**Cordless robotic pool cleaner**

**Who and why**
- Owners of private pools who want floor, walls and waterline cleaned without a cable or a hose.
- They carry it, empty it and charge it themselves.

**Business**
- 40,000 a year.
- Shop price below €1,200; factory cost below €320.
- We are a plastics moulder with our own manual assembly line. We mould one material at a time, and the line takes at most five types of screw.

**Cleaning**
- At least 13 m³/h of water through a clean filter, retaining dirt of 20 micron.
- Room for at least 2.5 litres of debris.
- Scrubs as it drives, at 0.15 m/s or faster.
- Climbs vertical walls up to the waterline.
- 3.5 hours of cleaning per charge.

**Handling**
- No larger than 500 mm long, 460 mm wide and 300 mm high; 12.5 kg dry at most.
- The debris comes out from above, without tools.
- The filter can shed its cake between rinses without being taken out.
- Charge and mode are shown on the robot, with a light that can be seen from the poolside.

**Loads**
- Lifted out by hand while full of water: 250 N.
- Set down hard on one rear corner: 800 N.

**Environment and safety**
- Chlorinated and salt water, strong sun.
- Electrics to IP68 at 3 m depth.
- No more than 30 V DC anywhere.

# The design

**What the brief comes down to**

Three cases size the robot: holding itself on a wall, 3.5 hours from a pack that can be carried, and a 250 N lift through plastic. Coordinates: x across, y toward the tail, z up from the floor.

**1. Two tracks, two drive motors**

With four wheels, the rear pair is either dead or needs its own drive. A toothed belt on each side drives the rear wheel for nothing and steers by speed difference. The front wheel has 43 belt teeth and stands 136 mm high over the lugs; the rear has 21 teeth. The belts are TPU, moulded 8 mm short, so there is no tensioner.

**2. The brushes share the track drives**

A separate brush motor would add a gearbox, a shaft seal and a driver. The cost aim rules it out.
- The gearmotor turns at 115 rpm on the battery. A 12-tooth pinion drives a 51-tooth ring inside the front wheel: 27 rpm, and 43 × 9 mm × 27/60 = 0.17 m/s.
- A second pinion drives the front brush through an idler at 115 × 12/18 = 77 rpm. Its tips run at 0.30 m/s, so they slip over the floor and scrub.
- The rear brushes turn with the rear wheels.

Torque: the motor gives 1 N m. Allowing 0.5 N m at the brush takes 0.33 N m from it. The rest gives 0.67 × 4.25 × 0.9 = 2.56 N m at the wheel, or 42 N at the belt. On a wall the tracks slip at an estimated 11 N for both, so grip is the limit. Rated load on a pinion tooth is 1 N m / 12 mm = 83 N, about 17 MPa in acetal.

**3. One axial pump, ahead of the filter**

I aim for 15 m³/h against an estimated 3.2 kPa. At 2,400 rpm that is a specific speed near 360, which is axial territory. A 72 mm impeller sits directly on a brushless motor. It needs about 0.12 N m; the motor is rated at 0.15.

Above the basket, the pump would have to swing up with the lid at every emptying, and so would its leads and its 340 g motor. So the pump stands ahead of the basket, and a duct in the lid leads its jet to a grille at the tail.

The floor slot is 150 × 28 mm, so water enters at about 1 m/s. Slit rubber skirts gather the flow.

**4. Basket and lid**

The whole top behind a leaning seam is the lid. It opens 100 degrees on two swan-neck arms, and a sprung latch needs one finger. The basket then lifts straight out.

Five pleated packs of 15 micron line its walls and roof. Between them lie 1.9 litres; the trap, with its slanted baffles, holds another 0.9.

The blades have thin edges both ways, so the pump can run backwards. A flap then shuts the inlet, and water pushes the cake off the pleats and down into the trap, and leaves through two 100 micron screens.

**5. Weight in water**

Three foam floats of 1.6 litres in all leave an estimated 8 N of weight in water. Suction and jet press the robot on with about 18 N, which gives the 11 N of grip.

**6. Battery**

Six cells in series reach 25.2 V when full; seven reach 29.4 V, too near the 30 V limit. Twelve 21700 cells, two in parallel, hold 21.6 V × 9.6 Ah = 207 Wh. Pump 38 W, drives 10 W and electronics 3 W make 51 W; I reckon with 52 W: 207 × 0.9 / 52 = 3.6 hours.

**7. Dry boxes for motors and battery**

One box holds both gearmotors, the pump motor and the main board, so their leads never meet water. Only three shafts leave it, through sprung lip seals. The battery has its own box at the tail, which balances the motors at the nose. At 3 m the 4 mm motor lid sees 30 kPa over 58 mm: about 5 MPa.

**8. Handle and tail**

The handle is two screwed skins, with about 60 mm for fingers below. Three screws hold each root. Half the lift, 125 N, acts 94 mm ahead of the foot's rear edge; with screws 11, 28 and 45 mm from that edge, the foremost takes about 180 N. Large washers in ribbed cells spread it into the shell.

At the tail, 800 N acts at the middle of the track, 22.5 mm outside the hexagon's root. The hollow hexagon, 20 mm across flats, has a section modulus near 600 mm³: 30 MPa.

**9. Panel**

A sloping recess under the handle holds three battery bars, mode lamps and one button. The button is a piezo disc behind an unbroken, welded cover, so nothing has to be sealed round it. Light pipes feed an eleven-segment bar, 154 mm wide, on the nose.

**Making**
- Injection moulding for nearly every plastic piece. Walls are mostly 3 mm (hull 3.8), with 1 degree of draft and 0.55 in bores and seats.
  - PP-GF30, light and proof against chlorine: chassis.
  - ASA, for the sun: outer shells.
  - PBT-GF30, stiff when wet: motor box, gear cases, lower handle skin, hinge arms.
  - Acetal: wheels, gears, wet bushes.
  - PC: panel and light bar.
- All four brushes: TPU sleeves stretched over PVC pipe, since we cannot mould two materials together. Four mould jaws free the curved fins.
- Drive shafts: 316 hexagon bar, turned and slotted. Couplers: metal injection moulded.
- Skirts and flaps: pressed EPDM, with studs that pull through the wall.
- Bought: motors, cells, seals, filter packs, connectors, charging socket.
- Four types of screw, all stainless and thread-forming.

**Cables**
- Battery, charger and panel leads plug onto the motor box, each with its own coding.
- The charging lead has a loop, so it still reaches its socket with the top lifted by 200 mm.

**Assembly and service**
1. Fit motors, seals and board; close the motor box; add impeller, shroud and hood.
2. Build the cell pack and close it in its case.
3. Fit skirts, flap, springs, nose float, motor unit and battery into the chassis.
4. Join lid, front shell and band into one top; plug in the leads; drop in the basket; screw the top down from below.
5. Lift the brushes in from below and lock them with their bushes. Add shafts, gears, gear cases, wheels, tracks and side covers.
6. In service, the side covers unclip to reach the tracks, and the packs slide out of the basket to be rinsed.

**Check against the brief**
- Size: met, 448 × 410 × 265 mm.
- Mass: met, 11 kg.
- Speed: met, 0.17 m/s at nominal voltage and 0.16 m/s when the cells are down to 3.3 V.
- Debris: met as room, 2.8 litres net. The inlet's mouth lies inside that room, so how full it gets before the flow drops is to be tested.
- Retention: the 15 micron media meet it while cleaning, if the packs' rims seal; to be tested. Missed in the backwash and when the basket drains: dirt finer than the 100 micron screens goes back into the pool. Before release the screens have to give way to pleated 20 micron packs, because flat mesh that fine would soon clog with the shed cake. They may take at most 0.3 of the 2.8 litres of debris room; whether the backwash keeps its flow is to be tested. How much pleated area the backwash needs, and how the packs fit under the baffles, has still to be worked out; the model has the 100 micron screens.
- Flow: 15 m³/h calculated; to be tested. Gaps at latch, vents and lid lip may let up to a tenth bypass the filter.
- Run time: 3.6 hours calculated, with little in hand; to be tested. 3.5 hours leave the drives 12 W, yet brushes that need the 0.5 N m allowed above take 2 × 0.33 N m × 12 rad/s = 8 W at the motor shafts, before tracks and losses. If the measured torque comes near that, the pack must grow.
- Wall climbing: to be tested. The margin is only 3 N, and a dirty filter eats into it. At the waterline it can run out: each 0.1 litre that rises out of the water costs 1 N, and the nose float alone has about half a litre. How far the nose must rise has to be worked out before release, and grip or thrust raised to suit.
- Shedding the cake: to be tested. The lid gives a little under pressure, so I expect about 0.8 kPa where 1.5 was intended. If that leaves cake on the pleats, lid and latch must be made stiffer.
- Lift: about 22 MPa estimated in the shell; to be tested.
- Rear corner: 30 MPa in the hexagon, or about 54 MPa if the track's outer edge lands first; hexagon, bush and hull to be tested.
- IP68 at 3 m: to be tested.
- Voltage: met; 25.2 V full, and the charger gives 25.6 V.
- Emptying from above: met; latch, basket and its sprung tabs all work by hand.
- Display: met for charge and mode. The light bar faces forward only, so how well it is seen from the poolside is to be tested.
- Salt water: not shown yet. Even 316 can pit in crevices, as under the lip seals, so a soak in chlorinated salt water has to prove it. The four springs are 316, like the shafts and screws; 304 wire would rust before them. Still open are the small springs inside the lip seals: they are usually carbon steel, so the seals have to be ordered with stainless ones before release.
- Chlorine: it attacks acetal in time, so wheels, gears and wet bushes are to be tested.
- Sun: the large outer shells are ASA, but window and light bar are PC and the chassis is PP; to be tested.
- One material per mould, at most five screw types: met.
- Cost: not costed; the sum against €320, and the shop price against €1,200, are due before release. Shared brush drive, pipe cores and moulded couplers serve it.
- A further weak spot: the finger grid, with 9.6 mm gaps, covers only the pump's outlet. With the basket out, fingers can reach the blades from the intake, and the dry-run cut-out alone is no guard there. So a magnet hangs from the top duct, 2 mm above the battery case, and holds on a Hall switch on the battery's protection board. I reckon with 17 mT at the switch, which needs 9.5. Before the lid stands 30 degrees open, the field is below the 3 mT at which the switch lets go, and the board cuts the battery off from all motors. They stay off until the lid is shut and the button pushed. The basket only comes out with the lid fully open.

design.py (build123d, millimetres) builds the pieces and their assembly, and ends with product, the parts list, where each made piece names the folder of its shop programs. Its other words: bodies: what moves as one, the first standing still; joins: how the copies of a body hold; joints: a tree, each at 0 in the pose drawn; after: joints that move first; holds_by: the pair that keeps a setting, or hand, or load; flexible: thin and springy; stops: copies that meet at the end of a range; couples: gears, screws, belts and cables; rolls: how it runs on the floor; springs: their two ends; cables: drawn only; order: each copy with the way it comes from, and how far; show: about six seconds of the product at work; comes_out: pulls right out; along: threaded on before the wire is fixed; limbs: a latch, tab or flap that bends as part of its piece; yearly: how many are made in a year; spec: the ratings, loads, sizes and flows of such a product; drives: what moves each axis. Part 1 of 4:

FILE: design.py
"""Cordless tracked pool cleaner. x runs across, the handle end is the front (-y), z is up."""
import math
from functools import cache
from itertools import accumulate

from build123d import *


CUT, KEEP = Mode.SUBTRACT, Mode.INTERSECT
SIDES = (1, -1)  # left, right
WALL, ROOT_R = 3, 1.1
DRAFT, FINE = 1.0, 0.55  # the fine draft is for seats, bores and deep ribs
SHUT_OFF = 3.5  # the lean of faces along which the halves of a mould meet
FAR = 600
PILOT = {2.9: 2.3, 3.5: 2.8, 4.2: 3.3}  # core holes for the thread-forming screws
CLEAR = {2.9: 3.2, 3.5: 3.9, 4.2: 4.6}
PIN_PRESS, PIN_PLAY = -0.04, 0.3  # holes in plastic for grooved pins, whose ridges stand 0.25 over their size

# Tracks
BELT_PITCH, BELT_TEETH, LUGS = 9, 108, 54
FRONT_TEETH, REAR_TEETH = 43, 21
BELT_BACK, LUG_HEIGHT, TOOTH_HEIGHT = 3, 4.9, 3.3
TRACK_X, TRACK_WIDTH = 161, 36
FRONT_R, REAR_R = (n * BELT_PITCH / math.tau for n in (FRONT_TEETH, REAR_TEETH))
WHEELBASE = 339.08  # closes the belt on a whole number of teeth
BELT_STRETCH = 2  # at each wheel: the belt is moulded 8 mm short, and pulls with 23 N; its teeth carry the drive
BELT_SPAN = WHEELBASE - 2 * BELT_STRETCH
WEDGE, BELT_WEDGE = (math.degrees(math.atan2(FRONT_R - REAR_R, span)) for span in (WHEELBASE, BELT_SPAN))
FRONT = (-153, FRONT_R + BELT_BACK / 2 + LUG_HEIGHT)  # axles as (y, z)
REAR = (FRONT[0] + WHEELBASE, REAR_R + BELT_BACK / 2 + LUG_HEIGHT)
BRUSH = (-188, 36.5)
FRONT_WHEEL_X, REAR_WHEEL_X, WHEEL_END_X = 163, 156.5, 195
STUB_D, STUB_LENGTH, WHEEL_BORE = 26, 29.5, 32
COVER_X, COVER_PEAK, COVER_APEX, COVER_LAND = 197.5, 7.5, 227, 1.8
COVER_POSTS = [(105, 20), (105, -20), (264, 13), (264, -13)]  # along and across the wedge
COVER_CLIPS = [(125, -1), (244, 1)]  # place and the way the barb points
CLIP_BARB, CLIP_FREE = 3.2, 27  # from the blade's middle: it catches by 2 mm, and gives at 8 N; the blade's length beyond its buttress

# Gear train
MODULE, SHIFT, GEAR_WIDTH = 2, 0.35, 8
PINION_TEETH, RING_TEETH, IDLER_TEETH, BRUSH_TEETH = 12, 51, 26, 18
PINION_ANGLE = -5
GEAR_X, RING_X, PINION_HUB = 137.5, 164.5, 19.5
SHAFT_HEX, SHAFT_D, SHAFT_X, SHAFT_CHAMFER, TANG, SLOT_DEPTH = 13, 12, 121.5, 1.5, 5, 4.5
SHAFT_LENGTH, SHAFT_NECK, SLOT_WIDTH = RING_X + GEAR_WIDTH - SHAFT_X, GEAR_X - SHAFT_X, TANG + 0.2
COUPLER_X, COUPLER_D, COUPLER_BODY, SHAFT_BUSH_D, SHAFT_BUSH_LENGTH = 115, 14, 6.2, 17, 8.5
CASE_X, CASE_DEPTH, CASE_R, CASE_LOBE, CASE_BOSS = 129, 31, 59.8, 24.5, 16
CASE_SCREWS = [(-34, 26), (20, 38), (28, -33)]  # from the front axle
WHEEL_WEB, WHEEL_HUB = RING_X + GEAR_WIDTH + 0.5 - FRONT_WHEEL_X, STUB_LENGTH + CASE_X + CASE_DEPTH - FRONT_WHEEL_X - 0.4
CASE_BEARING = GEAR_X + GEAR_WIDTH + 0.3 - CASE_X, RING_X - 0.3 - CASE_X  # between the two pinions

# Brushes
FLANGE, SUPPORT_HALF, SLIT = 2.5, 2.7, 1.2
# Stretched by their grip, the front fins reach half a millimetre past the floor and scrub; the rear ones stay 0.2 inside the tracks' lugs, and sweep.
FRONT_BRUSH = dict(start=10.5, length=111, core=40, wall=3, grip=1.2, tip=36.5, fins=12, slits=5, collar=50, seat=18)
REAR_BRUSH = dict(start=6, length=134.5, core=50, wall=3.7, grip=0.6, tip=36, fins=20, slits=4, collar=55, seat=31)
FIN_TWIST, FIN_TIP, FIN_ROOT, SLIT_DEPTH = 72, 1.9, 3.8, 9.5  # the front fins: their turn from end to end, and their thickness
FRONT_DISC, REAR_DISC, STEM_FLARE = 51, 42, 9  # the middle supports
CORE_SLOT, AXLE_D, AXLE_REACH, AXLE_BORE = 6, 8, 9.4, 9.8
CORE_STOCK, SPIGOT_PLAY = 0.9, 0.15  # the pipes' ends are bored by more than their walls stray
CORE_HOLE, CORE_HOLE_AT, FINGER_CATCH, FINGER_BARB = 5, 15.2, 13.5, 3  # the adapters' snap fingers
FRONT_JOURNAL, JOURNAL_LENGTH, STUB_HEX, STUB_REACH = 14, 13.5, 10, GEAR_WIDTH + 0.2
REAR_JOURNAL, REAR_HEX, REAR_REACH = 24, 20, 23  # the hexagon reaches under the middle of the track
BUSH_WALL, BUSH_LENGTH, KEYHOLE_PLAY = 3, 9, 0.6
SUPPORT_SCREWS = [(8, 56), (-8, 56)]  # across, and from the brush axis

# Outlines of the body: stations from the nose round the left side to the tail
WAIST_Z, SEAT_Z, DECK_Z, LID_FLOOR_Z = 176, 220, 228.5, 232
CREASE_Z, CREASE_RISE = 186.5, 0.025
WAIST = [(x, y, WAIST_Z) for x, y in [(0, -208), (50, -207.5), (96, -204), (134, -194), (157, -177), (170, -148), (173, -90), (170, 0), (165, 90), (158, 148), (136, 184),
                                      (80, 197), (0, 200)]]
FOOT = [(0, -222, 114), (50, -222, 115), (98, -220, 118), (137, -213, 127), (164, -195, 143), (179, -156, 151), (184, -93, 146), (184, 0, 134), (180, 90, 122),
        (173, 152, 114), (147, 192, 112), (85, 205, 112), (0, 208, 112)]
BILGE = [(0, -212, 68), (50, -212, 68), (96, -211, 68), (127, -207, 72), (141, -188, 108), (143, -152, 130), (143, -92, 122), (143, 0, 100), (143, 88, 84),
         (140, 137, 82), (122, 172, 85), (72, 188, 88), (0, 192, 88)]
SHOULDER = [(0, -175, 220), (42, -175, 220), (80, -173, 220), (111, -167, 220), (129, -155, 220), (141, -132, 221), (146, -85, 225), (139, 0, 233), (130, 88, 242),
            (121, 135, 246), (103, 163, 249), (60, 174, 250), (0, 177, 250)]
BROW = [(0, -140), (33, -140), (62, -138), (86, -134), (99, -125), (106, -110), (108, -78), (101, 0), (93, 85), (87, 118), (72, 139), (42, 148), (0, 151)]
CROWN_Z, CROWN_RISE, CROWN_SAG, CROWN_R = 259, 0.08, 0.00027, 750
RIB_PITCH, RIB_HEIGHT = 5.5, 0.6
SEAM_Y, SEAM_LEAN, SEAM_GAP = -64, 10, 0.6
LID_SEAL, LID_SEAL_PATH = (2.2, 0.9), [(170.8, 177.2), (171.4, 185.5), (148.6, 218.7), (119.5, 218.7), (116, 227), (67, 227)]  # section; x and z along the seam
# Lid cover in plan, from the nose to the tail, before the outlet's scoop is taken out of it
COVER = [(0, -119), (55, -118), (88, -114), (105, -100), (111, -70), (105, 0), (97, 85), (91, 120), (75, 143), (43, 152.5), (0, 155.5)]
COVER_BEVEL = 8
# The scoop, at its floor and at its brim: height, half width and y of its front, the same at its mouth, and the y at which the cover's horns end
SCOOP = [(245, (31, 49), (48, 114), 118), (268, (45, 24), (68, 98), 101)]
RAMP_Y, RAMP_Z, RAMP_SAG, RAMP_R, RAMP_FRONT = 148, 263.4, 0.0014, 600, 40  # the scoop's floor rises to the lid's brow
SLATS, SLAT_RISE, SLAT_TOP, SLAT_RUN = 13, 3.2, 264.7, 11  # they run on past the slots
SLAT_ENDS = [(26, 54, 1.7), (40, 131.5, 2.2)]  # at the slots' front and rear: the outermost slat's x, y and thickness
# Handle, from the root to the middle: inner edge, outer edge, depth of the lower skin
HANDLE = [((117, -78, 238), (147, -76, 224), 22), ((114, -99, 238.5), (144, -107, 224), 21), ((108, -122, 242), (138, -139, 226.5), 17),
          ((98, -141, 248), (122, -168, 235.5), 13),
          ((78, -152, 253), (95, -181, 244), 12), ((42, -156, 257), (50, -188, 251.5), 12), ((0, -157, 258.5), (0, -189, 253.5), 12)]
HANDLE_VENT, HANDLE_FOOT = (50, -175), [(119, -79.5), (144.5, -78.5), (141.5, -106), (134, -133), (124, -132), (118, -123), (118.5, -100)]
ROOT_SCREWS, GRIP_SCREWS, GRIP_Z = [(127, -90), (126, -107), (125, -124)], [(22, -171)], 250
TOP_GATE, BOTTOM_GATE = (ROOT_SCREWS[0][0] + 3.2, ROOT_SCREWS[0][1]), (134, -107)  # a dimple under each skin's sprue takes its stub
ROOT_RIB, ROOT_RIB_DEPTH, ROOT_CELL = 2, 16, 17  # ribs round the washers under each root of the handle
GAUGE_BARS, ICONS, LINK_ICON, MODE_BAR = [(-49, 7), (-49, 0), (-49, -7)], [(x, y) for x in (-20.5, 20.5) for y in (8, -7)], (49, 0), (0, -17)
PANEL_SLOPE, PANEL_AT, FOLD_Y, BACK_WALL_SLOPE = 25, (0, -179, 180), -146, 56
WINDOW = [(40, -31.8), (82, -29), (81, -11), (75, 24), (71, 28.2)]  # the left half of its outline
WINDOW_THICKNESS, BUTTON_R, BUTTON_DEPTH = 2, 100, 0.8
# The recess and the haunches that carry the handle are one blended surface. Each row of its net starts on the middle profile (floor, back wall, deck) at this y,
# runs level to the two x, and then climbs the flank, rolls over the haunch and falls toward the cheek.
RECESS = [(-230, 80, 86, (100, -230, 167), (126, -230, 192), (140, -230, 200)),
          (-195, 79, 86, (100, -195, 183), (120, -195, 208), (140, -195, 212)),
          (-160, 72, 81, (96, -162, 199), (116, -164, 219), (140, -164, 219)),
          (FOLD_Y, 64, 80, (95, -150, 206), (112, -153, 222.5), (140, -153, 221)),
          (-137, 60, 81, (95, -142, 215), (110, -144, 225), (140, -143, 222.5)),
          (-128, 60, 82, (96, -132, 224), (110, -135, 227), (140, -133, 223.5)),
          (-123.7, 60, 83, (97, -125, DECK_Z), (112, -125, DECK_Z), (140, -123, 224)),
          (-116, 60, 83, (99, -116, DECK_Z), (122, -114, DECK_Z), (140, -112, 224)),
          (-50, 60, 83, (102, -50, DECK_Z), (126, -50, DECK_Z), (140, -50, 224))]
BAND_NOTCH, BAND_NOTCH_FLANK, FINGER_WALL = 83.5, 35, (140, -100, 238.5)  # the wall behind the finger room under the latch: width, y, top
LIGHT_Z, LIGHT_HEIGHT, LIGHT_LEAN, LIGHT_BOW = 153.4, 5.8, 11, 1500
LIGHT_EDGES = [(-4, 4), (6.5, 15.5), (18, 28.5), (31, 43), (45.5, 58), (60.5, 77)]  # segments, at their top edge

# Chassis
FLOOR_Z, HULL_WALL, HULL_X, ARCH_R = 20, 3.8, 148, CASE_R + 0.4
BULKHEADS, WELL_Z = [(-80.5, 62, 2.4), (80, 160, 1.8)], 160  # place from the inlet, top, thickness there
FRONT_TUNNEL, REAR_TUNNEL, CHEEK = 39, 44, 2.6
INLET_Y, INLET = 18, (150, 28)
SHELL_SCREWS, TIE_SCREW = [(158, -77), (112, -186)], (156, -140)
BAND_SCREWS, BAND_BOSS_Z, LEDGE = [(153, 60), (118, 172)], 161, 22
SKIRT_Y, SKIRT_PLUGS, SKIRT_LENGTH = 37, [-110, -55, 0, 55, 110], 264
FLAP_Y, FLAP_PLUGS, FLAP_HINGE, DRAIN_SLOTS = 115, [-35, 0, 35], 24, [-37, -24, 24, 37]
NOSE_SCREW_Y, RIM_CORD, GATE_TAB = -202, 4, (24, 4.5)
BAND_SOCKET, BOX_SOCKET, BAND_HOLE = 9.9, 9.4, 5.4  # room for the mouldings' scatter in length

# Fenders: a hood on the hull above the level of the brush tunnel's roof, and the gear case below it
FENDER_R, SPLIT_Z, FENDER_CREASE = 63.4, BRUSH[1] + FRONT_TUNNEL, (-217.2, 57)
# The blend from chin to hood, round the front axle: angle from the tail, its toe and its bend as (x, radius), and the x at which it turns into the hood and ends
FENDER_BLEND = [(178, (88, 57.6), (108, 58.4), 108, 126), (172, (91, 58.6), (111, 59.4), 111, 128), (166, (97, 60.2), (116, 60.2), 116, 130),
                (160, (103, 62.2), (120, 61.8), 122, 134), (154, (108, 65.2), (122, 64.6), 127, 140), (148, (116, 68.4), (129, 66.2), 133, 145),
                (140, (128, 72.6), (137.5, 68.5), 139.5, 151), (132, (141, 75), (145.5, 69), 145.5, 155), (124, (150, 74), (150, 67), 150, 157),
                (112, (151, 70), (150, 65.5), 151, 157), (98, (144, 68), (144, 65), 145, 151), (84, (138, 68), (138, 65), 139, 145), (70, (134, 68), (134, 65), 135, 141)]

# Floats. With their 1.6 litres the robot weighs 8 N in water; suction and jet press it onto a wall with 18 N, and the tracks pull 11 N.
FLOAT_BOSS, FLOAT_BOSS_D = 16, 8.6
NOSE_FLOAT, NOSE_FLOAT_Y, NOSE_FLOAT_Z, NOSE_FLOAT_SCREW = (204, 46, 55), -182, BRUSH[1] + FRONT_TUNNEL + HULL_WALL, (70, -193)
LID_FLOAT_X, LID_FLOAT_Y, LID_FLOAT_LENGTH, LID_FLOAT_DEPTH = (67, 129, 156), 23, 162, 49  # inner face, outer edge above and below
LID_FLOAT_SCREWS = [(100, s * 48) for s in SIDES]

# Lid, latch and duct
HINGE, TRUNNION, LID_ANGLE, STOP_ANGLE = (186, 148), 7, 100, 125  # the stop's face lies at this angle from the tail
ARM_X, ARM_WIDTH, ARM_R, ARM_TOP, ARM_TOE = 99, 10, (34, 46), 234, 6
ARM_SCREWS, ARM_HEEL_Y, CRADLE_X = [(ARM_X, 123), (ARM_X, 133.5)], 159, [ARM_X + s * (ARM_WIDTH / 2 + 2) for s in SIDES]
COVER_SCREWS, GRILLE_SCREW = [(60, -45), (63, 70)], (62, 108)
LID_SCREWS = [*COVER_SCREWS, GRILLE_SCREW]
DUCT_Y, DUCT_HALF, DUCT_Z, MOUTH_LEAN = (-65, 134), (43, 53), 183.5, 3.2
LATCH, LATCH_ANGLE, LATCH_X, LATCH_TAIL, LATCH_PIVOT, TAIL_TOP = (-84, 239), 18, 47, 16, 6, 6.4
NOTCH = [(53, -76), (62, -125)]  # the latch's place in the cover
TONGUE_RIB, TONGUE_RIB_ENDS, TONGUE_WEB = (2.2, 12), [(61.5, -71), (42.5, -40)], 20  # the rib's thickness, depth and ends; the web's length
LID_TAB, LID_TAB_AT = (12, 6), (80, -73)
LID_VENTS = [(s * 12, BROW[-1][1] - 1.2) for s in SIDES]  # in the grille's seam, where the ridge is highest

# Motor unit and pump
BOX_Y, BOX, BOX_FLOOR_Z, BOX_TOP_Z, BOX_WALL = -110.5, (196, 58), 33, 104, 4
BOX_SCREWS = [(x, BOX_Y + s * 40) for x in (-92, -46, 0, 46, 92) for s in SIDES]
BOX_FEET = [(x, BOX_Y + s * 17) for x in (-70, 70) for s in SIDES]
MOTOR_X, MOTOR_D, MOTOR_LENGTH, MOTOR_EAR = 98, 36, 92, 21
PORT_D, PORT_X, PORT_SCREW, SEAL_D = 50, 111, (23.5, 27), 16
BOX_SOCKETS = [(84, -98), (84, -123), (-84, -123)]  # battery, charger, panel
BOX_PILOTS = [BOX_FEET[0], BOX_FEET[-1]]  # these two feet stand in sockets
GLAND_BOSS, GLAND_THREAD, GLAND_SEAL, SOCKET_THREAD, PLUG_SEAT, PLUG_LENGTH = 8, 12, 1, 16, 6, 42
PUMP_Y, PUMP_EAR, DOME_Z, SHROUD_Z, IMPELLER_Z, IMPELLER_D, IMPELLER_HUB = -107, 28, 146.5, (152, 184), 161, 72, 15
# At 2,400 rpm, clockwise from above, the blades give 15 m3/h against 3.2 kPa (inlet and flap 1, media 0.3, guard and hood 1, grille 0.9).
# They take 0.095 N m and the two lip seals 0.025: four fifths of the motor's rating.
SHROUD_SCREW, BLADES, BLADE = (49, -112), 5, [(11, 6.5, 2.9), (IMPELLER_D / 2, 10, 1.3)]  # radius, half chord, half rise
BLADE_Z, BLADE_CAMBER, BLADE_THICKNESS, BLADE_EDGE = 8.45, 0.4, 2.3, 0.5
HOOD_R, HOOD_WALL = IMPELLER_D / 2 + 6.6, 2.4
GUARD_PITCH, GUARD_BAR, GUARD_FOOT = 11.6, 2, IMPELLER_Z + IMPELLER_HUB + 1.5
MAIN_BOARD, MAIN_HOLES, MAIN_Z = (132, 52), [(x, y) for x in (-42, 42) for y in (-21.5, 21.5)], 97
MAIN_WINDOW, MOTOR_PLUG, PUMP_PLUG_X, PLUG_PEGS = 8, (24, 21.5), 16, (4.65, 7.7)
PANEL_BOARD, PANEL_HOLES, TRAY, PANEL_GLAND_X = (138, 39), [(-65, 0), (65, 0)], (148, 46, 15), -45
POD_Z, WELD_RIDGE, PANEL_BOARD_Z = -4, 0.4, -7  # under the window: the seam of the sealed pod, and the board's top
PIEZO, PIEZO_PADS = (15, 0.3), (0, 13)
WATER_PADS, THIMBLE_X, THIMBLE_D = (57, -7), 20, 7  # the water thermistor's pads, and its thimble under the tray
LAMP_X = sorted({s * 0.94 * (a + b) / 2 for a, b in LIGHT_EDGES for s in SIDES})  # one lamp and one light pipe for each segment
PIPE, PIPE_END = (6.4, 3.2), (-34.2, -12)  # section; where it ends behind the light bar
SOCKET_X, SOCKET_Z, SOCKET_FACE = 51, 213.5, (28, 27)

# Filter
BASKET, TRAP_Z, FRAME_Z, ROOF_Z, PLEAT = (260, 150), 28, 62, 166, 16
SPRING_X, SPRING_Z = 104, 46
BAIL_X, BAIL_REACH, BAIL_Z, BAIL_PIN, BAIL_LUG = 118, 58, ROOF_Z + 6, 3, 4.3
TAB_LENGTH, TAB_CATCH, TAB_WINDOW, TAB_BARB, TAB_LIP = 26, 16, 20.8, 2, 6
STUB_Z, MOUTH_Z, SCREEN, SCREEN_Z, INLET_SCREW = 38, 104, (142, 22), 48.5, (87.5, 42)  # the screw: across, and the top of its boss
INLET_DUCT, INLET_LEDGE, INLET_PLUGS, FLAP_ANGLE = (INLET[0] + 10, INLET[1] + 10), (13, 2.4), [-55, 0, 55], 60
PACK_HEIGHT, PACK_RIM, PACK_GUIDE = ROOF_Z - FRAME_Z - 2 - PLEAT, 2.5, 3
FRAME_FOOT = [size / 2 - 2 - (ROOF_Z - FRAME_Z - 2) * math.tan(math.radians(FINE)) for size in BASKET]  # half sizes inside, where the packs stand
SPOUT, GASKET_SEAT = (INLET[0] + 5, INLET[1] + 5), 2
BAFFLE_Y, BAFFLE_HALF, BAFFLE_DIP = 46, 24.5, 14

# Battery
CELL_D, CELL_LENGTH, CELL_PITCH, CELL_CAP = 21.3, 70.2, 22.7, (9, 0.3)
CELLS = [((i - 2.5) * CELL_PITCH, s * CELL_PITCH / 2) for i in range(6) for s in SIDES]
BATTERY_Y, BATTERY_Z, BATTERY_ROOM, BATTERY_BASE, HOLDER_FOOT = 142, 92, (146, 56, 93), 4, 4.5
BATTERY_ENDS = [(s * 82.5, 0) for s in SIDES]
BATTERY_SCREWS = [(x, s * 37.5) for x in (-66, -22, 22, 66) for s in SIDES] + BATTERY_ENDS
BATTERY_FEET = [(x, y) for x in (-90, 90) for y in (-30, 20)]
GUARD_BOARD, GUARD_HOLES = (130, 46), [(-2 * CELL_PITCH, 0), (2 * CELL_PITCH, 0)]
BUS_WIDTH, BUS_THICKNESS, BUS_HOLE, BUS_CORNER = 34, 0.3, 6.6, 1
POLE_TAPS, PACK_TAPS = [(s * 2.5 * CELL_PITCH, -13) for s in SIDES], [(61.2, -s * 2.5) for s in SIDES]
BALANCE_TAPS = [(k * CELL_PITCH, y) for k, y in ((-1, 0), (-1, -13), (0, 0), (1, -13), (1, 0))]
THERMISTORS, TWIN_PADS, BEAD_D, BEAD_LENGTH, BEAD_Z = [(s * 2 * CELL_PITCH, -18) for s in SIDES], 3.6, 3, 7, 54  # their pads on the board, and their beads
BEAD_Y = -CELL_PITCH / 2 - math.sqrt((CELL_D + BEAD_D) ** 2 - CELL_PITCH ** 2) / 2  # in the groove between two cells
BATTERY_GLAND = (-14, 85)  # y and z on the case's left end
LID_SWITCH, LID_MAGNET = (0, -20), (14, 10)  # the switch's place on the protection board; diameter and height of the magnet that hangs over it from the lid
MAGNET_AT, MAGNET_Z = (0, BATTERY_Y + LID_SWITCH[1]), BATTERY_Z + BATTERY_ROOM[2] + 5.8  # 2 mm above the battery case


# Features that many pieces share

def slope(degrees):
    return math.tan(math.radians(degrees))


def polar(r, degrees, about=(0, 0)):
    return about[0] + r * math.cos(math.radians(degrees)), about[1] + r * math.sin(math.radians(degrees))


def bearing_of(start, end):
    return math.degrees(math.atan2(end[1] - start[1], end[0] - start[0]))


def both(points):
    """The points and their mirror images across the middle."""
    return [(s * p[0], *p[1:]) for p in points for s in SIDES]


def room(x=(-FAR, FAR), y=(-FAR, FAR), z=(-FAR, FAR)):
    """A box between the given limits, endless where none are given."""
    (x0, x1), (y0, y1), (z0, z1) = sorted(x), sorted(y), sorted(z)
    return Solid.make_box(x1 - x0, y1 - y0, z1 - z0, Plane((x0, y0, z0)))


def peg(d, z0, z1, at=(0, 0), draft=DRAFT):
    """A round boss or hole, d across at z0, that narrows toward z1."""
    length, plane = abs(z1 - z0), Plane((*at, z0), x_dir=(1, 0, 0), z_dir=(0, 0, z1 - z0))
    return Solid.make_cone(d / 2, d / 2 - length * slope(draft), length, plane) if draft else Solid.make_cylinder(d / 2, length, plane)


def rod(d, z0, z1, at=(0, 0)):
    return peg(d, z0, z1, at, 0)


def drafted(face, z0, z1, draft=DRAFT):
    """A plan outline, true at z0, drawn toward z1 with draft."""
    face = face if face.normal_at().Z > 0 else -face
    up = (0, 0, abs(z1 - z0))
    solid = Solid.extrude_taper(face, up, draft) if draft else Solid.extrude(face, up)
    return Pos(0, 0, z0) * (solid if z1 > z0 else solid.mirror(Plane.XY))


def plan(points, r=0):
    face = Face(Wire.make_polygon(points))
    return face.fillet_2d(r, face.vertices()) if r else face


def rounded(w, l, r=0, at=(0, 0)):
    return plan([(at[0] + i * w / 2, at[1] + j * l / 2) for i, j in ((-1, -1), (1, -1), (1, 1), (-1, 1))], r)


def block(w, l, z0, z1, at=(0, 0), r=0, draft=DRAFT):
    """A pad or pocket, w x l at z0, that narrows toward z1."""
    return drafted(rounded(w, l, r, at), z0, z1, draft)


def hexagon(flats, z0, z1, draft=0):
    return drafted(plan([polar(flats / math.sqrt(3), 60 * k) for k in range(6)]), z0, z1, draft)


def across(profile, x0, x1):
    """A side profile of (y, z) points, drawn from x0 to x1."""
    return Solid.extrude(plan([(x0, y, z) for y, z in profile]), (x1 - x0, 0, 0))


def turned(profile):
    """A profile of (r, z) points turned about z."""
    return Solid.revolve(plan([(r, 0, z) for r, z in profile]), 360, Axis.Z)


def lofted(*outlines):
    return Solid.make_loft([o if isinstance(o, Wire) else Wire.make_polygon(o) for o in outlines], ruled=True)


def pair(solid):
    return [solid, solid.mirror(Plane.YZ)]


def axle(side, centre, x=0, angle=0):
    """A place on a cross axis through (y, z): the piece's z points outward, its x at that angle from the tail."""
    return Plane((side * x, *centre), x_dir=(0, *polar(1, angle)), z_dir=(side, 0, 0)).location


def lead_in(d, z, way, at=(0, 0), size=0.5):
    """The chamfer at the mouth of a hole that runs up (1) or down (-1) from z."""
    return peg(d + 2 * size, z, z + way * size * 1.2, at, 45)


def roots(part, z=(-FAR, FAR), r=(0, FAR)):
    """The hollow corners in which a piece's walls and ribs meet, between two heights and two radii."""
    def hollow(edge, faces):
        a, b = (face.normal_at(edge @ 0.5) for face in faces)
        return abs(a.dot(b)) < 0.8 and part.is_inside(edge @ 0.5 + (a - b) * 0.1)
    sides = {}
    for face in part.faces():
        for edge in face.edges():
            sides.setdefault(edge, []).append(face)
    return [edge for edge, faces in sides.items() for p in [edge @ 0.5]
            if len(faces) == 2 and z[0] < p.Z < z[1] and r[0] < math.hypot(p.X, p.Y) < r[1] and hollow(edge, faces)]


def pilot(size, z0, z1, at=(0, 0)):
    """The core hole for a thread-forming screw, with its lead-in."""
    way, r = math.copysign(1, z1 - z0), PILOT[size] / 2 + 0.05
    return Pos(*at) * turned([(0, z0), (r + 0.4, z0), (r, z0 + way * 0.6), (r - abs(z1 - z0) * slope(FINE), z1), (0, z1)])


def plug(at, z, way=1, wall=HULL_WALL):
    """A rubber stud that is pulled through a 4 mm hole in a wall."""
    return Pos(*at, z) * turned([(r, way * h) for r, h in [(0, -0.5), (2, -0.5), (2, wall), (2.7, wall), (1.2, wall + 3.5), (0, wall + 3.5)]])


def socket(bore, z, at, high=3):
    """A ring with a lead-in that stands on z and locates a boss."""
    r = bore / 2
    return Pos(*at, z) * turned([(r, -0.5), (r + 2.3, -0.5), (r + 2.2, high), (r + 1, high), (r + 0.03, high - 1.5)])


# The body's outer form

def knots(half):
    """Distances from the nose to each station, round the left side and back along the right."""
    ring = [*half, *[(-p[0], *p[1:]) for p in half[-2::-1]]]
    return list(accumulate(map(math.dist, ring, ring[1:]), initial=0))


KNOTS, BREAKS = knots(WAIST), [3, 6, 9, 11, 13, 15, 18, 21, 27]


def outline(half, steps=KNOTS):
    """The closed, smooth curve through a half's stations and their mirror images."""
    return Edge.make_spline([*half, *[(-x, y, z) for x, y, z in half[-2:0:-1]]], periodic=True, parameters=steps)


def stretches(half):
    """The outline as eight curves: nose, corners, sides and tail."""
    curve, points = outline(half).geom_adaptor(), [*half, *[(-x, y, z) for x, y, z in half[-2:0:-1]]]
    runs = [range(a, b + 1) for a, b in zip(BREAKS, BREAKS[1:])]
    knot = lambda k: KNOTS[k % 24] + KNOTS[-1] * (k // 24)
    return [Edge.make_spline([points[k % 24] for k in run], [Vector(curve.DN(KNOTS[k % 24], 1)) for k in (run[0], run[-1])], parameters=[knot(k) for k in run],
                             scale=False) for run in runs]


def skin(halves):
    """Ruled faces from each outline to the next."""
    rings = [stretches(half) for half in halves]
    return [Face.make_surface_from_curves(a, b) for low, high in zip(rings, rings[1:]) for a, b in zip(low, high)]


def tangent(half, k):
    return Vector(1 if k == 0 else -1, 0, 0) if k in (0, len(half) - 1) else (Vector(half[k + 1]) - Vector(half[k])).normalized() + (Vector(half[k]) - Vector(half[k - 1])).normalized()


def grown(half, by, z=None, up=0):
    """The stations moved outward in plan, and set to a height or raised."""
    out = [Vector(p) + Vector(tangent(half, k).Y, -tangent(half, k).X).normalized() * by for k, p in enumerate(half)]
    return [(p.X, p.Y, p.Z + up if z is None else z) for p in out]


def at_height(low, high, z, rise=0):
    """Where the straight lines from one outline to the next pass a height, which may rise toward the tail."""
    above = lambda p: p[2] - z - rise * p[1]
    return [tuple(Vector(a) + (Vector(b) - Vector(a)) * (above(a) / (above(a) - above(b)))) for a, b in zip(low, high)]


def sunk(halves, wall):
    """Outlines of the surface one wall inside the ruled surface through the given ones."""
    def inside(i, k):
        normals = [tangent(halves[i], k).cross(Vector(halves[j + 1][k]) - Vector(halves[j][k])).normalized() for j in (i - 1, i) if 0 <= j < len(halves) - 1]
        return tuple(Vector(halves[i][k]) - (normals[0] + normals[-1]) * (wall / (1 + normals[0].dot(normals[-1]))))
    return [[inside(i, k) for k in range(len(half))] for i, half in enumerate(halves)]


def smooth_body(halves):
    return Solid(Shell([*skin(halves), *[Face(Wire(stretches(half))) for half in (halves[0], halves[-1])]]))


def ribbed_body(halves, heights, first, last):
    """The ruled body with fine ribs up its slopes, between two distances from the nose along the waist."""
    count, outlines = 2 * round((last - first) / RIB_PITCH), []
    for half, height in zip(halves, heights):
        curve, points = outline(half).geom_adaptor(), []
        for k in range(count + 1):
            u = (first + (last - first) * k / count) % KNOTS[-1]
            way = Vector(curve.DN(u, 1))
            points.append(Vector(curve.Value(u)) + Vector(way.Y, -way.X).normalized() * (height * (k % 2)))
        outlines.append(points)
    return lofted(*outlines)


def crown_z(x, y):
    return CROWN_Z + CROWN_RISE * y - CROWN_SAG * y * y - x * x / (2 * CROWN_R)


def ramp_z(x, y):
    return RAMP_Z - RAMP_SAG * (y - RAMP_Y) ** 2 - x * x / (2 * RAMP_R)


def vault(height, drop, front, rear=170, half=130):
    """All that lies under a surface that is a parabola both ways, lowered by drop."""
    middle = (front + rear) / 2
    arch_x, arch_y = height(0, middle) - height(half, middle), height(0, middle) - (height(0, front) + height(0, rear)) / 2
    poles = [[(x, y, height(x, y) - drop + (x == 0) * arch_x + (y == middle) * arch_y) for x in (-half, 0, half)] for y in (front, middle, rear)]
    return Solid.extrude(Face.make_bezier_surface(poles), (0, 0, -120))


def crown(drop=0):
    """Under the lid's crowned top."""
    return vault(crown_z, drop, -140)


def ramp(drop=0):
    """Under the floor of the outlet's scoop."""
    return vault(ramp_z, drop, 20)


def ahead_of_seam(gap=0):
    y = SEAM_Y + gap
    return across([(y + (WAIST_Z - z) * slope(SEAM_LEAN), z) for z in (100, 320)] + [(-300, 320), (-300, 100)], -300, 300)


def panel_z(y):
    return PANEL_AT[2] + (y - PANEL_AT[1]) * slope(PANEL_SLOPE)


def recess_z(y):
    """The middle profile of the front shell: the panel's floor, the back wall and the deck."""
    return min(max(panel_z(y), panel_z(FOLD_Y) + (y - FOLD_Y) * slope(BACK_WALL_SLOPE)), DECK_Z)


def spans(points):
    """Control points of the parabolas that round off a polygon, from the middle of each side to the middle of the next."""
    joints = [points[0], *[(a + b) / 2 for a, b in zip(points[1:-2], points[2:-1])], points[-1]]
    return list(zip(joints, points[1:-1], joints[1:]))


def under_net(net, foot):
    """The solid under the smooth surface of a control net whose four borders each lie in an upright plane."""
    strips = zip(*[spans(row) for row in net])
    faces = [Face.make_bezier_surface(poles) for strip in strips for poles in zip(*map(spans, zip(*strip)))]
    ground = lambda p: Vector(p.X, p.Y, foot)
    for border in (net[0], net[-1], [row[0] for row in net], [row[-1] for row in net]):
        a, b = border[0], border[-1]
        faces.append(Face(Wire([*[Edge.make_bezier(*span) for span in spans(border)], *Wire.make_polygon([b, ground(b), ground(a), a], close=False).edges()])))
    return Solid(Shell([*faces, plan([ground(p) for p in (net[0][0], net[0][-1], net[-1][-1], net[-1][0])])]))


@cache
def under_recess(wall=0):
    """All that lies under the front shell's top, or one wall further down; the floor is thicker by the window's pocket."""
    halves = [[(inner, y, recess_z(y)), (foot, y, recess_z(y)), *flank, (190, flank[-1][1], flank[-1][2] - 8)] for y, inner, foot, *flank in RECESS]
    net = [[Vector(-x, y, z) for x, y, z in half[::-1]] + [Vector(p) for p in half] for half in halves]
    def inside(j, i):
        p, depth = net[j][i], wall * (1.6 if net[j][i].Y < FOLD_Y and abs(net[j][i].X) < 90 else 1)
        normals = [((net[j][i + a] - p) * a).cross((net[j + b][i] - p) * b).normalized() for a in SIDES for b in SIDES if 0 <= i + a < len(net[j]) and 0 <= j + b < len(net)]
        mean = sum(normals, Vector()) / len(normals)
        return p - (mean / mean.dot(mean) if len(normals) == 4 else Vector(0, 0, 1 / mean.Z)) * depth
    return under_net([[inside(j, i) for i in range(len(row))] for j, row in enumerate(net)], 120)


def band_notch(down=0):
    """Where the recess runs out through the waist band."""
    flank = [(s * (BAND_NOTCH + h / slope(BAND_NOTCH_FLANK)), -45, h - down) for s, h in ((-1, 14), (-1, 0), (1, 0), (1, 14))]
    return PANEL * Solid.extrude(plan(flank), (0, 45, 0))


LIP, KNEE = grown(WAIST, -0.4), grown(WAIST, 3.6, 167)
CREASE = [(x, y, CREASE_Z + CREASE_RISE * y) for x, y, _ in grown(WAIST, 1.6)]
LID_EDGE = [(x, y, ramp_z(x, y) + 2 - x / 70 if y > 130 else crown_z(x, y) - WALL - 0.6) for x, y in BROW]
LID_FLOOR = [(0.8 * x, 0.93 * y, LID_FLOOR_Z + WALL) for x, y in BROW]
RIM = grown(FOOT, -6, up=-0.5)
KEEL = grown(BILGE, -3, FLOOR_Z)
PANEL = Plane(PANEL_AT, x_dir=(1, 0, 0), z_dir=(0, *polar(1, 90 + PANEL_SLOPE))).location
SOCKET = Plane((SOCKET_X, FOLD_Y + (SOCKET_Z - panel_z(FOLD_Y)) / slope(BACK_WALL_SLOPE), SOCKET_Z), x_dir=(1, 0, 0), z_dir=(0, *polar(1, 90 + BACK_WALL_SLOPE))).location
LIGHT = Plane((0, -208.8, LIGHT_Z), x_dir=(1, 0, 0), z_dir=(0, -1, 0)).location


def top_halves(wall=0, lid=True):
    """Outlines of the lid shell or of the front shell, outside or one wall further in."""
    slopes = [CREASE, SHOULDER, LID_EDGE, LID_FLOOR] if lid else [CREASE, SHOULDER]
    if wall:
        slopes = sunk(slopes, wall)
        slopes[0] = at_height(slopes[0], slopes[1], CREASE_Z + wall / 2, CREASE_RISE)
    slopes[-1] = [(x, y, LID_FLOOR_Z + WALL - wall) for x, y, _ in slopes[-1]] if lid else at_height(*slopes, DECK_Z + 1)
    return [grown(slopes[0], 0.25, WAIST_Z - 4) if wall else LIP, *slopes]


# Chassis

PINION = polar(MODULE * (RING_TEETH - PINION_TEETH) / 2, PINION_ANGLE, FRONT)
SPAN, NEAR, OFF = math.dist(PINION, BRUSH), MODULE * (PINION_TEETH + IDLER_TEETH) / 2, MODULE * (BRUSH_TEETH + IDLER_TEETH) / 2
IDLER = polar(NEAR, bearing_of(PINION, BRUSH) - math.degrees(math.acos((NEAR ** 2 + SPAN ** 2 - OFF ** 2) / (2 * NEAR * SPAN))), PINION)
FRONT_BUSH_X, REAR_BUSH_X = CASE_X + 6, HULL_X + 6


@cache
def hull(wall=0):
    """The hull without its tunnels and arches, outside or one wall further in."""
    halves = [KEEL, BILGE, RIM, grown(RIM, 1.5, 200)]
    if wall:
        halves = sunk(halves, wall)
        halves[0], halves[-1] = at_height(*halves[:2], FLOOR_Z + wall), at_height(*halves[-2:], 210)
    flare = 140 * slope(DRAFT)
    return smooth_body(halves).fuse(block(2 * (HULL_X + flare - wall), 246 + 2 * (flare - wall), FLOOR_Z + 140, FLOOR_Z + wall, (0, 27)))


def above_rim(up=0):
    edge = grown(RIM, 0, up=3.2 + up)
    return smooth_body([[(0.5 * x, 0.5 * y, 230) for x, y, _ in edge], [(0.93 * x, 0.95 * y, z) for x, y, z in edge], [(1.3 * x, 1.3 * y, z) for x, y, z in edge],
                        [(1.35 * x, 1.35 * y, 240) for x, y, _ in edge]])


def gate_tab(less=0):
    """Where the rim rises at the nose, so that the gate lies above the seal."""
    top = RIM[0][2] + 3.2 + GATE_TAB[1] - less
    return block(GATE_TAB[0] + 10, 100, top - 9, top, (0, RIM[0][1] - 30), draft=30)


def arch(wall=0, tilt=0):
    """The room for the left gear case and front wheel."""
    r, splay = ARCH_R + wall, 1.5 * tilt
    with BuildSketch() as side:
        with BuildLine():
            ThreePointArc((r, 0), (0, r), (-r, 0))
            Polyline((-r, 0), (-r - 8, -80), (r + splay, -80), (r, 0))
        make_face()
    top = FRONT[1] + r
    return (axle(1, FRONT, CASE_X - wall) * drafted(side.sketch.face(), 0, 110, -DRAFT)).rotate(Axis((CASE_X - wall, 0, top), (0, 1, 0)), tilt)


def fender_hood():
    """The left fender above the split line: it sweeps out of the chin and runs on to the track."""
    end, sections = CASE_X + CASE_DEPTH, []
    on_hood = lambda x: (x, FENDER_R - (x - CASE_X) * slope(DRAFT))
    for angle, toe, bend, turn, last in FENDER_BLEND:
        points = [(x, *polar(r, angle, FRONT)) for x, r in (toe, bend, *map(on_hood, (turn, last, end + 2)), (end + 2, 50), (80, 50), toe)]
        sections.append(Wire([Edge.make_bezier(*points[:4]), *map(Edge.make_line, points[3:], points[4:])]))
    with BuildPart() as hood:
        add(Solid.make_loft(sections))
        add(drafted(plan([(70, -230), (end, -230), (end, FRONT[0]), (end - 20, FRONT[0] + 16), (70, FRONT[0] + 16)]), SPLIT_Z - 2, 160, 0), mode=KEEP)
        add(axle(1, (0, 0), CASE_X - 4) * drafted(plan([(-240, 0), (-170, 0), (-170, SPLIT_Z), (-240, SPLIT_Z)]), 0, 40, -FINE), mode=CUT)
    return hood.part


def hood_core():
    """A pocket in the brush tunnel's roof that hollows the left fender's blend."""
    foot, top = [(110, -209.4), (125.8, -207.2), (125.8, -213), (118, -212.6), (110, -211)], [(119, -208.6), (125.4, -207.7), (125.4, -209.5), (122, -209.6), (119, -209.7)]
    return lofted([(x, y, SPLIT_Z - 0.5) for x, y in foot], [(x, y, SPLIT_Z + 13.5) for x, y in top])


def tunnel(centre, r, way, half, splay=0):
    """The room for a pair of brushes, open downward and toward the nose (-1) or tail (1)."""
    y, z = centre
    with BuildSketch(Plane.YZ.offset(-200)) as side:
        with BuildLine():
            ThreePointArc((y - way * r, z), (y - way * r * 0.6, z + r * 0.8), (y, z + r))
            Polyline((y, z + r), (y + way * 60, z + r), (y + way * 60, -10), (y - way * (r + 1.2), -10), (y - way * r, z))
        make_face()
    solid = Solid.extrude(side.sketch.face(), (400, 0, 0))
    return solid.intersect(block(2 * half + 60 * slope(DRAFT), 900, -10, 100)).solid() if half else solid


def keyhole(x, centre, journal):
    """The seat of a brush bush in the left wall, with the slot through which the brush is lifted in."""
    d, deep = journal + 2 * BUSH_WALL, -BUSH_LENGTH - 2
    seat = peg(d, 0, deep, draft=FINE).fuse(block(journal + KEYHOLE_PLAY + 0.4, 30, 0, deep, (0, -15), draft=FINE), lead_in(d, 0, -1))
    return axle(1, centre, x) * seat


def bush_seats():
    """In the left wall: for the front brush, the rear brush and the drive shaft."""
    shaft = peg(SHAFT_BUSH_D, 0, -12, draft=FINE).fuse(lead_in(SHAFT_BUSH_D, 0, -1))
    return [keyhole(FRONT_BUSH_X, BRUSH, FRONT_JOURNAL), keyhole(REAR_BUSH_X, REAR, REAR_JOURNAL), axle(1, PINION, FRONT_BUSH_X) * shaft]


def cover_fixings():
    """Seats for the left side cover's posts, and windows for its clips."""
    seats = [peg(11, 0, 4, at, -3).fuse(rod(3.3, 1, -5, at)) for at in COVER_POSTS]
    windows = [block(CLIP_BARB + 2, 10.4, 4, -5, (u - (CLIP_BARB / 2 - 0.2) * way, 0), draft=0) for u, way in COVER_CLIPS]
    return [axle(1, FRONT, HULL_X, -WEDGE) * s for s in seats + windows]


def chassis_wells():
    """Hollow posts that rise from the underside: place, top, bore, and the size of the screw that passes through (or 0)."""
    return ([(at, WAIST_Z - WALL, 10.2, 4.2) for at in both(SHELL_SCREWS)] + [(at, BAND_BOSS_Z, 10.2, 4.2) for at in both(BAND_SCREWS)]
            + [((x, BATTERY_Y + y), BATTERY_Z - 13, 6, 0) for x, y in BATTERY_FEET])


def well(d, top, at):
    """A round post or its bore, d across at the top, that widens toward the floor."""
    ring = lambda z: Wire([Edge.make_spline([(*polar(d / 2 + (top - z) * slope(0.8), 30 * k, at), z) for k in range(12)], periodic=True)])
    return lofted(ring(10), ring(top))


def filter_well():
    """Walls round the basket, with drain notches; the front one is low, so that the water reaches the pump."""
    floor, inner = FLOOR_Z + HULL_WALL, lambda z: HULL_X - HULL_WALL + (z - FLOOR_Z) * slope(DRAFT) + 0.3
    def bulkhead(y, top, thick):
        at, width = (0, INLET_Y + y), 2 * HULL_X - 1
        wall = block(width, thick, top, floor - 1, at, draft=-FINE).fuse(block(width + 6, 12, floor, floor - 1.5, at, draft=0))
        return wall.fillet(1.6, roots(wall)).cut(block(24, 16, top + 1, floor, at))
    walls = [bulkhead(*row) for row in BULKHEADS]
    side = lofted(*[[(x, INLET_Y + y, z) for x, y in ((inner(z), -reach), (inner(z) + thick, -reach), (inner(z) + thick, 80), (inner(z), 80))]
                    for z, thick, reach in ((70, 4.2, 80), (WELL_Z - 1, 1.8, 76))])
    return [wall.intersect(hull(1)) for wall in (*walls, *pair(side))]


def hinge_keepers():
    """T-shaped posts on the tail wall that shut the waist band's hinge cradles from below."""
    top = HINGE[1] - TRUNNION / 2 - 0.2
    posts = [block(2.2, 9, top, 86, (x, HINGE[0]), draft=-FINE).fuse(block(6, 2.2, top - 1, 86, (x + math.copysign(3, x - ARM_X), HINGE[0]), draft=-FINE)) for x in CRADLE_X]
    return [s for post in posts for s in pair(post.intersect(hull(1)).solid())]

@cache
def make_chassis():
    floor = FLOOR_Z + HULL_WALL
    with BuildPart() as outside:
        add(hull())
        cheek = across([(-215.3, SPLIT_Z + 1), (-215, FENDER_CREASE[1]), (-210.6, 30), (-204.5, FLOOR_Z + 0.5), (-195, FLOOR_Z + 0.5), (-195, SPLIT_Z + 1)], CASE_X - 5, CASE_X)
        add([*pair(fender_hood().solid()), *pair(cheek)])
        add([tunnel(BRUSH, FRONT_TUNNEL, -1, CASE_X - CHEEK), tunnel(REAR, REAR_TUNNEL, 1, HULL_X - CHEEK), *pair(arch())], mode=CUT)
    with BuildPart() as inside:
        add(hull(HULL_WALL))
        add([tunnel(BRUSH, FRONT_TUNNEL + HULL_WALL, -1, 0), tunnel(REAR, REAR_TUNNEL + HULL_WALL, 1, 0), *pair(arch(CHEEK, 0.7))], mode=CUT)
        fillet(inside.edges().group_by(Axis.Z)[0], HULL_WALL / 2)
        add([well(bore + 4.6, top, at) for at, top, bore, _ in chassis_wells()], mode=CUT)
    with BuildPart() as chassis:
        add(outside.part)
        add(inside.part, mode=CUT)
        add(above_rim().cut(gate_tab(), *[rod(17.5, 100, 200, at) for at, _, _, screw in chassis_wells() if screw]), mode=CUT)
        # ears and collars for the brush bushes
        lobe = axle(1, BRUSH, CASE_X) * rod(2 * CASE_LOBE, 0, -4)
        ear = across([(141, FLOOR_Z), (REAR[0], FLOOR_Z), *[polar(23, a, REAR) for a in range(-45, 76, 30)], (149, 72), (141, 40)], HULL_X - 4, HULL_X)
        ears = [lobe.intersect(room(y=(BRUSH[0] - 13.5, FAR), z=(0, FLOOR_Z + 1))).solid().cut(tunnel(BRUSH, FRONT_TUNNEL, -1, CASE_X - CHEEK)),
                ear.cut(tunnel(REAR, REAR_TUNNEL + 8, 1, HULL_X - CHEEK))]
        collars = [axle(1, at, x) * peg(d + 6, -1, 6) for at, x, d in ((BRUSH, CASE_X, FRONT_JOURNAL + 2 * BUSH_WALL), (REAR, HULL_X, REAR_JOURNAL + 2 * BUSH_WALL),
                                                                       (PINION, CASE_X, SHAFT_BUSH_D))]
        case_screws = [(FRONT[0] + y, FRONT[1] + z) for y, z in CASE_SCREWS]
        bosses = [axle(1, at, CASE_X) * peg(9.4, -1, CASE_BOSS) for at in case_screws]
        idler_stub = axle(1, IDLER, CASE_X) * peg(11.5, -1, GEAR_X - CASE_X - 0.3).fuse(peg(9, 0, GEAR_X + GEAR_WIDTH - CASE_X + 0.3, draft=FINE))
        add([s for one in (*ears, *collars, *bosses, idler_stub) for s in pair(one)])
        holes = [*bush_seats(), hood_core(),
                 *[axle(1, at, CASE_X) * pilot(4.2, CASE_BOSS, 0) for at in case_screws], axle(1, IDLER, CASE_X) * pilot(4.2, GEAR_X + GEAR_WIDTH - CASE_X + 0.3, 0)]
        add([s for one in holes for s in pair(one)], mode=CUT)
        # inlet spout, spring posts, basket guides, and the bosses of supports, nose plate, float and battery
        support_screws = [(x, centre[0] + way * y) for centre, way in ((BRUSH, 1), (REAR, -1)) for x, y in SUPPORT_SCREWS]
        roof = BRUSH[1] + FRONT_TUNNEL
        grip = BASKET_SPRING["outer"] - 2 * BASKET_SPRING["wire"] + 0.4  # the spring's end coil is sprung onto it
        spring_post = turned([(0, floor - 1), (grip / 2, floor - 1), (grip / 2, floor + 1.5), (6, floor + 3), (5.9, 32), (0, 32)])
        add([block(*SPOUT, floor - 1, 37, (0, INLET_Y), 5.5), *[Pos(s * SPRING_X, INLET_Y) * spring_post for s in SIDES], *hinge_keepers(),
             *[peg(FLOAT_BOSS_D, NOSE_FLOAT_Z - 1, NOSE_FLOAT_Z + FLOAT_BOSS, at) for at in both([NOSE_FLOAT_SCREW])],
             *[peg(7.5, floor - 1, 31.5, at) for at in support_screws], peg(7, roof + 1, roof + 11, (0, NOSE_SCREW_Y)),
             *[peg(9, BATTERY_Z - 14, BATTERY_Z - BATTERY_BASE, (x, BATTERY_Y + y)) for x, y in BATTERY_FEET],
             *[block(14, 2.6, floor - 1, 75, (s * 140.2, INLET_Y + y), draft=FINE) for s in SIDES for y in (-52, 52)],
             *[s for wall in filter_well() for s in wall.solids()],
             *[socket(BOX_SOCKET, floor, at) for at in BOX_PILOTS], *[socket(BAND_SOCKET, BAND_BOSS_Z, at) for at in both(BAND_SCREWS)]])
        add([block(*INLET, FLOOR_Z, 38, (0, INLET_Y), 3), *[peg(7, 32, floor, (s * SPRING_X, INLET_Y)) for s in SIDES],
             *[pilot(3.5, FLOOR_Z, 31.5, at) for at in support_screws], pilot(2.9, roof, roof + 11, (0, NOSE_SCREW_Y)),
             *[pilot(4.2, BATTERY_Z - BATTERY_BASE, BATTERY_Z - 17, (x, BATTERY_Y + y)) for x, y in BATTERY_FEET],
             *[pilot(4.2, NOSE_FLOAT_Z + FLOAT_BOSS, NOSE_FLOAT_Z, at) for at in both([NOSE_FLOAT_SCREW])],
             *[well(bore, top - WALL, at) for at, top, bore, _ in chassis_wells()],
             *[rod(BAND_HOLE, top - 4, top + 1, at) for at, top, _, screw in chassis_wells() if screw],
             *[s for one in cover_fixings() for s in pair(one)], *[rod(CLEAR[4.2], FLOOR_Z, floor, at) for at in BOX_FEET],
             *[rod(4, FLOOR_Z, floor, (x, INLET_Y + s * (SKIRT_Y + 6))) for x in SKIRT_PLUGS for s in SIDES], *[rod(4, FLOOR_Z, floor, (x, FLAP_Y - FLAP_HINGE)) for x in FLAP_PLUGS],
             *[block(9, 24, FLOOR_Z, floor, (x, FLAP_Y), 2, 2) for x in DRAIN_SLOTS]], mode=CUT)
    return chassis.part


def chin_y(z):
    return BILGE[0][1] + (RIM[0][1] - BILGE[0][1]) * (z - BILGE[0][2]) / (RIM[0][2] - BILGE[0][2])


@cache
def make_nose_plate():
    """The plate and tab in the middle of the chin; its foot lies under the brush tunnel's roof."""
    roof, face = BRUSH[1] + FRONT_TUNNEL, lambda z, out: chin_y(z) - 0.2 - out
    section = lambda y, half, low, high: [(-half, y, low), (half, y, low), (half, y, high), (-half, y, high)]
    with BuildPart() as plate:
        add(lofted(*[[(-w, face(z, 0), z), (w, face(z, 0), z), (w, face(z, 2), z), (-w, face(z, 2), z)] for w, z in ((25, roof), (17, 102))]))
        add(lofted(*[[(s * half, face(z, out), z) for s, z in ((-1, low), (1, low), (1, high), (-1, high))]
                     for half, out, low, high in ((14, 0, roof - 2.8, 88), (13.9, 2.6, roof - 2.6, 87.2), (13.8, 3.8, roof - 2.3, 85.4), (13.6, 4.4, roof - 1.6, 82.6))]))
        add(lofted(section(face(roof, 0.8), 13.8, roof - 2.6, roof), section(NOSE_SCREW_Y + 5, 13.4, roof - 2.3, roof - 0.2)))
        add(rod(CLEAR[2.9], roof - 5, roof, (0, NOSE_SCREW_Y)), mode=CUT)
    return plate.part


# Waist band and light bar

def band_inside(wall):
    foot, knee, top = grown(FOOT, -wall * 1.04), grown(KNEE, -wall * 1.04, up=-0.3), grown(WAIST, -wall * 1.08)
    return [foot, knee, at_height(knee, top, WAIST_Z - wall)]


def light_segments(gap=0):
    """The eleven windows, in the light bar's own frame; the outer ones lean outward."""
    h, spans = LIGHT_HEIGHT / 2 + gap, [*LIGHT_EDGES, *[(-b, -a) for a, b in LIGHT_EDGES[1:]]]
    foot = lambda x: x * (0.9 if abs(x) > 70 else 0.94)
    return [plan([(foot(a) - gap, -h), (foot(b) + gap, -h), (b + gap, h), (a - gap, h)]) for a, b in spans]


def light_slab(z0, z1, w=164, h=13):
    """A plate that leans with the band, in the light bar's own frame."""
    return across([(s * h / 2, z - s * h / 2 * slope(LIGHT_LEAN)) for s, z in ((-1, z0), (1, z0), (1, z1), (-1, z1))], -w / 2, w / 2)


def light_windows():
    return [LIGHT * drafted(f, -1, 30, -FINE) for f in light_segments(0.12)]


def window_seat(down=0):
    half = [(x + 0.8, y - 0.15) for x, y in WINDOW[:3]]
    return PANEL * drafted(plan([*half, *[(-x, y) for x, y in half[::-1]]]), -2.15 - down, 3, 0)


def hinge_cradles():
    """Two ribs under the ledge, each with a slot for a trunnion, and between them the pad that stops the open lid."""
    foot, knee, top = band_inside(WALL / 2)
    within = smooth_body([at_height(foot, knee, 140), knee, top])
    slot = (axle(1, HINGE) * rod(TRUNNION + 0.4, 0, 200)).fuse(across([(HINGE[0] + s * (TRUNNION / 2 + d), HINGE[1] - h) for s, d, h in
                                                                      ((-1, 0.2, 0), (1, 0.2, 0), (1, 0.35, 6), (-1, 0.35, 6))], 0, 200))
    ribs = [block(3, 30, WAIST_Z - 2, HINGE[1] - TRUNNION / 2 + 0.1, (x, HINGE[0] + 1), draft=FINE).intersect(within).solid().cut(slot) for x in CRADLE_X]
    nose, heel = polar(28.5, STOP_ANGLE, HINGE), polar(24, STOP_ANGLE, HINGE)
    pad = across([nose, heel, (heel[0] + 2.4, heel[1]), (heel[0] + 6, WAIST_Z - 1), (heel[0] + 6, WAIST_Z), (nose[0] + 0.2, WAIST_Z)], min(CRADLE_X), max(CRADLE_X))
    return [s for one in (*ribs, pad) for s in pair(one)]


def tail_relief():
    """The chamfer on the band's tail, over which the lid's edge swings."""
    edge, sections = outline(grown(top_halves(WALL)[1], -0.2, WAIST_Z)).geom_adaptor(), []
    for k in range(17):
        x, y, _ = Vector(edge.Value(KNOTS[10] + (KNOTS[14] - KNOTS[10]) * k / 16))
        fall = max(y + 4 - HINGE[0], 1.5) / (WAIST_Z - HINGE[1])
        sections.append([(x, y - 1, WAIST_Z + fall), (x, y + 9, WAIST_Z + fall), (x, y + 9, WAIST_Z - 9 * fall)])
    return lofted(*sections)


@cache
def make_waist_band():
    under = WAIST_Z - WALL
    ledge = [Face(Wire(stretches(edge)), [Wire(stretches(grown(WAIST, -LEDGE, edge[0][2])))]) for edge in (WAIST, band_inside(WALL)[-1])]
    with BuildPart() as band:
        add(Solid(Shell([*skin([WAIST, KNEE, FOOT, *band_inside(WALL)]), *ledge, *skin([grown(WAIST, -LEDGE, z) for z in (under, WAIST_Z)])])))
        add([LIGHT * light_slab(0, 2.8, 165, 30), *[peg(9, under + 1, BAND_BOSS_Z, at) for at in both(BAND_SCREWS)], *hinge_cradles()])
        add([band_notch(), window_seat(), smooth_body([grown(WAIST, -3.6, 163), grown(WAIST, -3.4, 180)]).intersect(room((-104, 104), (-300, -150))).solid()], mode=CUT)
        add([*light_windows(), *[rod(CLEAR[4.2], under, WAIST_Z, at) for at in both([*SHELL_SCREWS, TIE_SCREW])],
             *[pilot(4.2, BAND_BOSS_Z, under + 0.8, at) for at in both(BAND_SCREWS)], tail_relief()], mode=CUT)
    return band.part


@cache
def make_light_bar():
    with BuildPart() as bar:
        add([drafted(f, -1.5, 7) for f in light_segments()])
        add(Pos(0, 0, 5.6) * Rot(-LIGHT_LEAN, 0, 0) * Solid.make_cylinder(LIGHT_BOW, 30, Plane((0, -15, -LIGHT_BOW), x_dir=(1, 0, 0), z_dir=(0, 1, 0))), mode=KEEP)
        add(light_slab(-2, 0))
        add([drafted(Face(f.outer_wire().offset_2d(-1.8, Kind.INTERSECTION)), -3, 1.6) for f in light_segments()], mode=CUT)
    return bar.part


# Front shell, handle and panel

def trough():
    """The outline within which the recess dips into the waist band."""
    return smooth_body([grown(WAIST, -4.6, 150), grown(WAIST, -3.8, WAIST_Z + 1)])


def shell_openings():
    """The hole for the panel's tray and its light pipes, and the notch that lets air out from under the deck."""
    mouth = lambda z, more: Pos(0, more / 2 - 8, z) * rounded(TRAY[0] + 1 + more / 3.5, TRAY[1] + 17 + more, 6).outer_wire()
    notch = Edge.make_bezier(*[(x, -142, z) for x, z in ((-8.2, DECK_Z + 1), (-6.8, 212), (6.8, 212), (8.2, DECK_Z + 1))])
    trench = Solid.extrude(Face(Wire([notch, Edge.make_line(notch @ 1, notch @ 0)])), (0, 30, 0))
    return [PANEL * lofted(mouth(-5.6, 0), mouth(-1.6, 2.3)), trench.intersect(block(30, 30, 214, DECK_Z + 2, (0, -136), draft=-4)).solid()]


def window_pocket(more=0):
    """The window lies flush in the floor of the recess."""
    half = [PANEL * Pos(x + 0.2 + more, y + 0.2 + more, -WINDOW_THICKNESS) for x, y in [(WINDOW[1][0] + 0.6, -42), *WINDOW[2:]]]
    edge = [(s * at.position.X, at.position.Y) for s in SIDES for at in half[::s]]
    return drafted(plan(edge), 180, 200, -1).fuse(drafted(plan(edge), 180, 150)).intersect(PANEL * room(z=(-WINDOW_THICKNESS - more, 2.5))).solid()


def handle_seats(play=0.7, down=0):
    """The beds of the handle's roots in the haunches, open toward the lid."""
    rise, rows = Vector(0, 0.04, 1) * 20, []
    for arc in handle_arcs(-1, -play):
        flare = (arc[-1] - arc[0]) * 0.05
        corners = [arc[-1], arc[-1] + rise + flare, arc[0] + rise - flare, arc[0]]
        rows.append([arc, *map(list, zip(corners, corners[1:]))])
    onward = Solid.extrude(Face(Wire([Edge.make_bezier(*side) for side in rows[0]])), (1, 12, 0))
    foot = drafted(Face(plan(HANDLE_FOOT).outer_wire().offset_2d(play - 0.3, Kind.INTERSECTION)), SEAT_Z - down - 1, DECK_Z + 1, -3)
    return handle_tube(list(zip(*rows))).fuse(*pair(onward), *pair(foot)).intersect(room(z=(SEAT_Z - down, DECK_Z + 2))).solids()
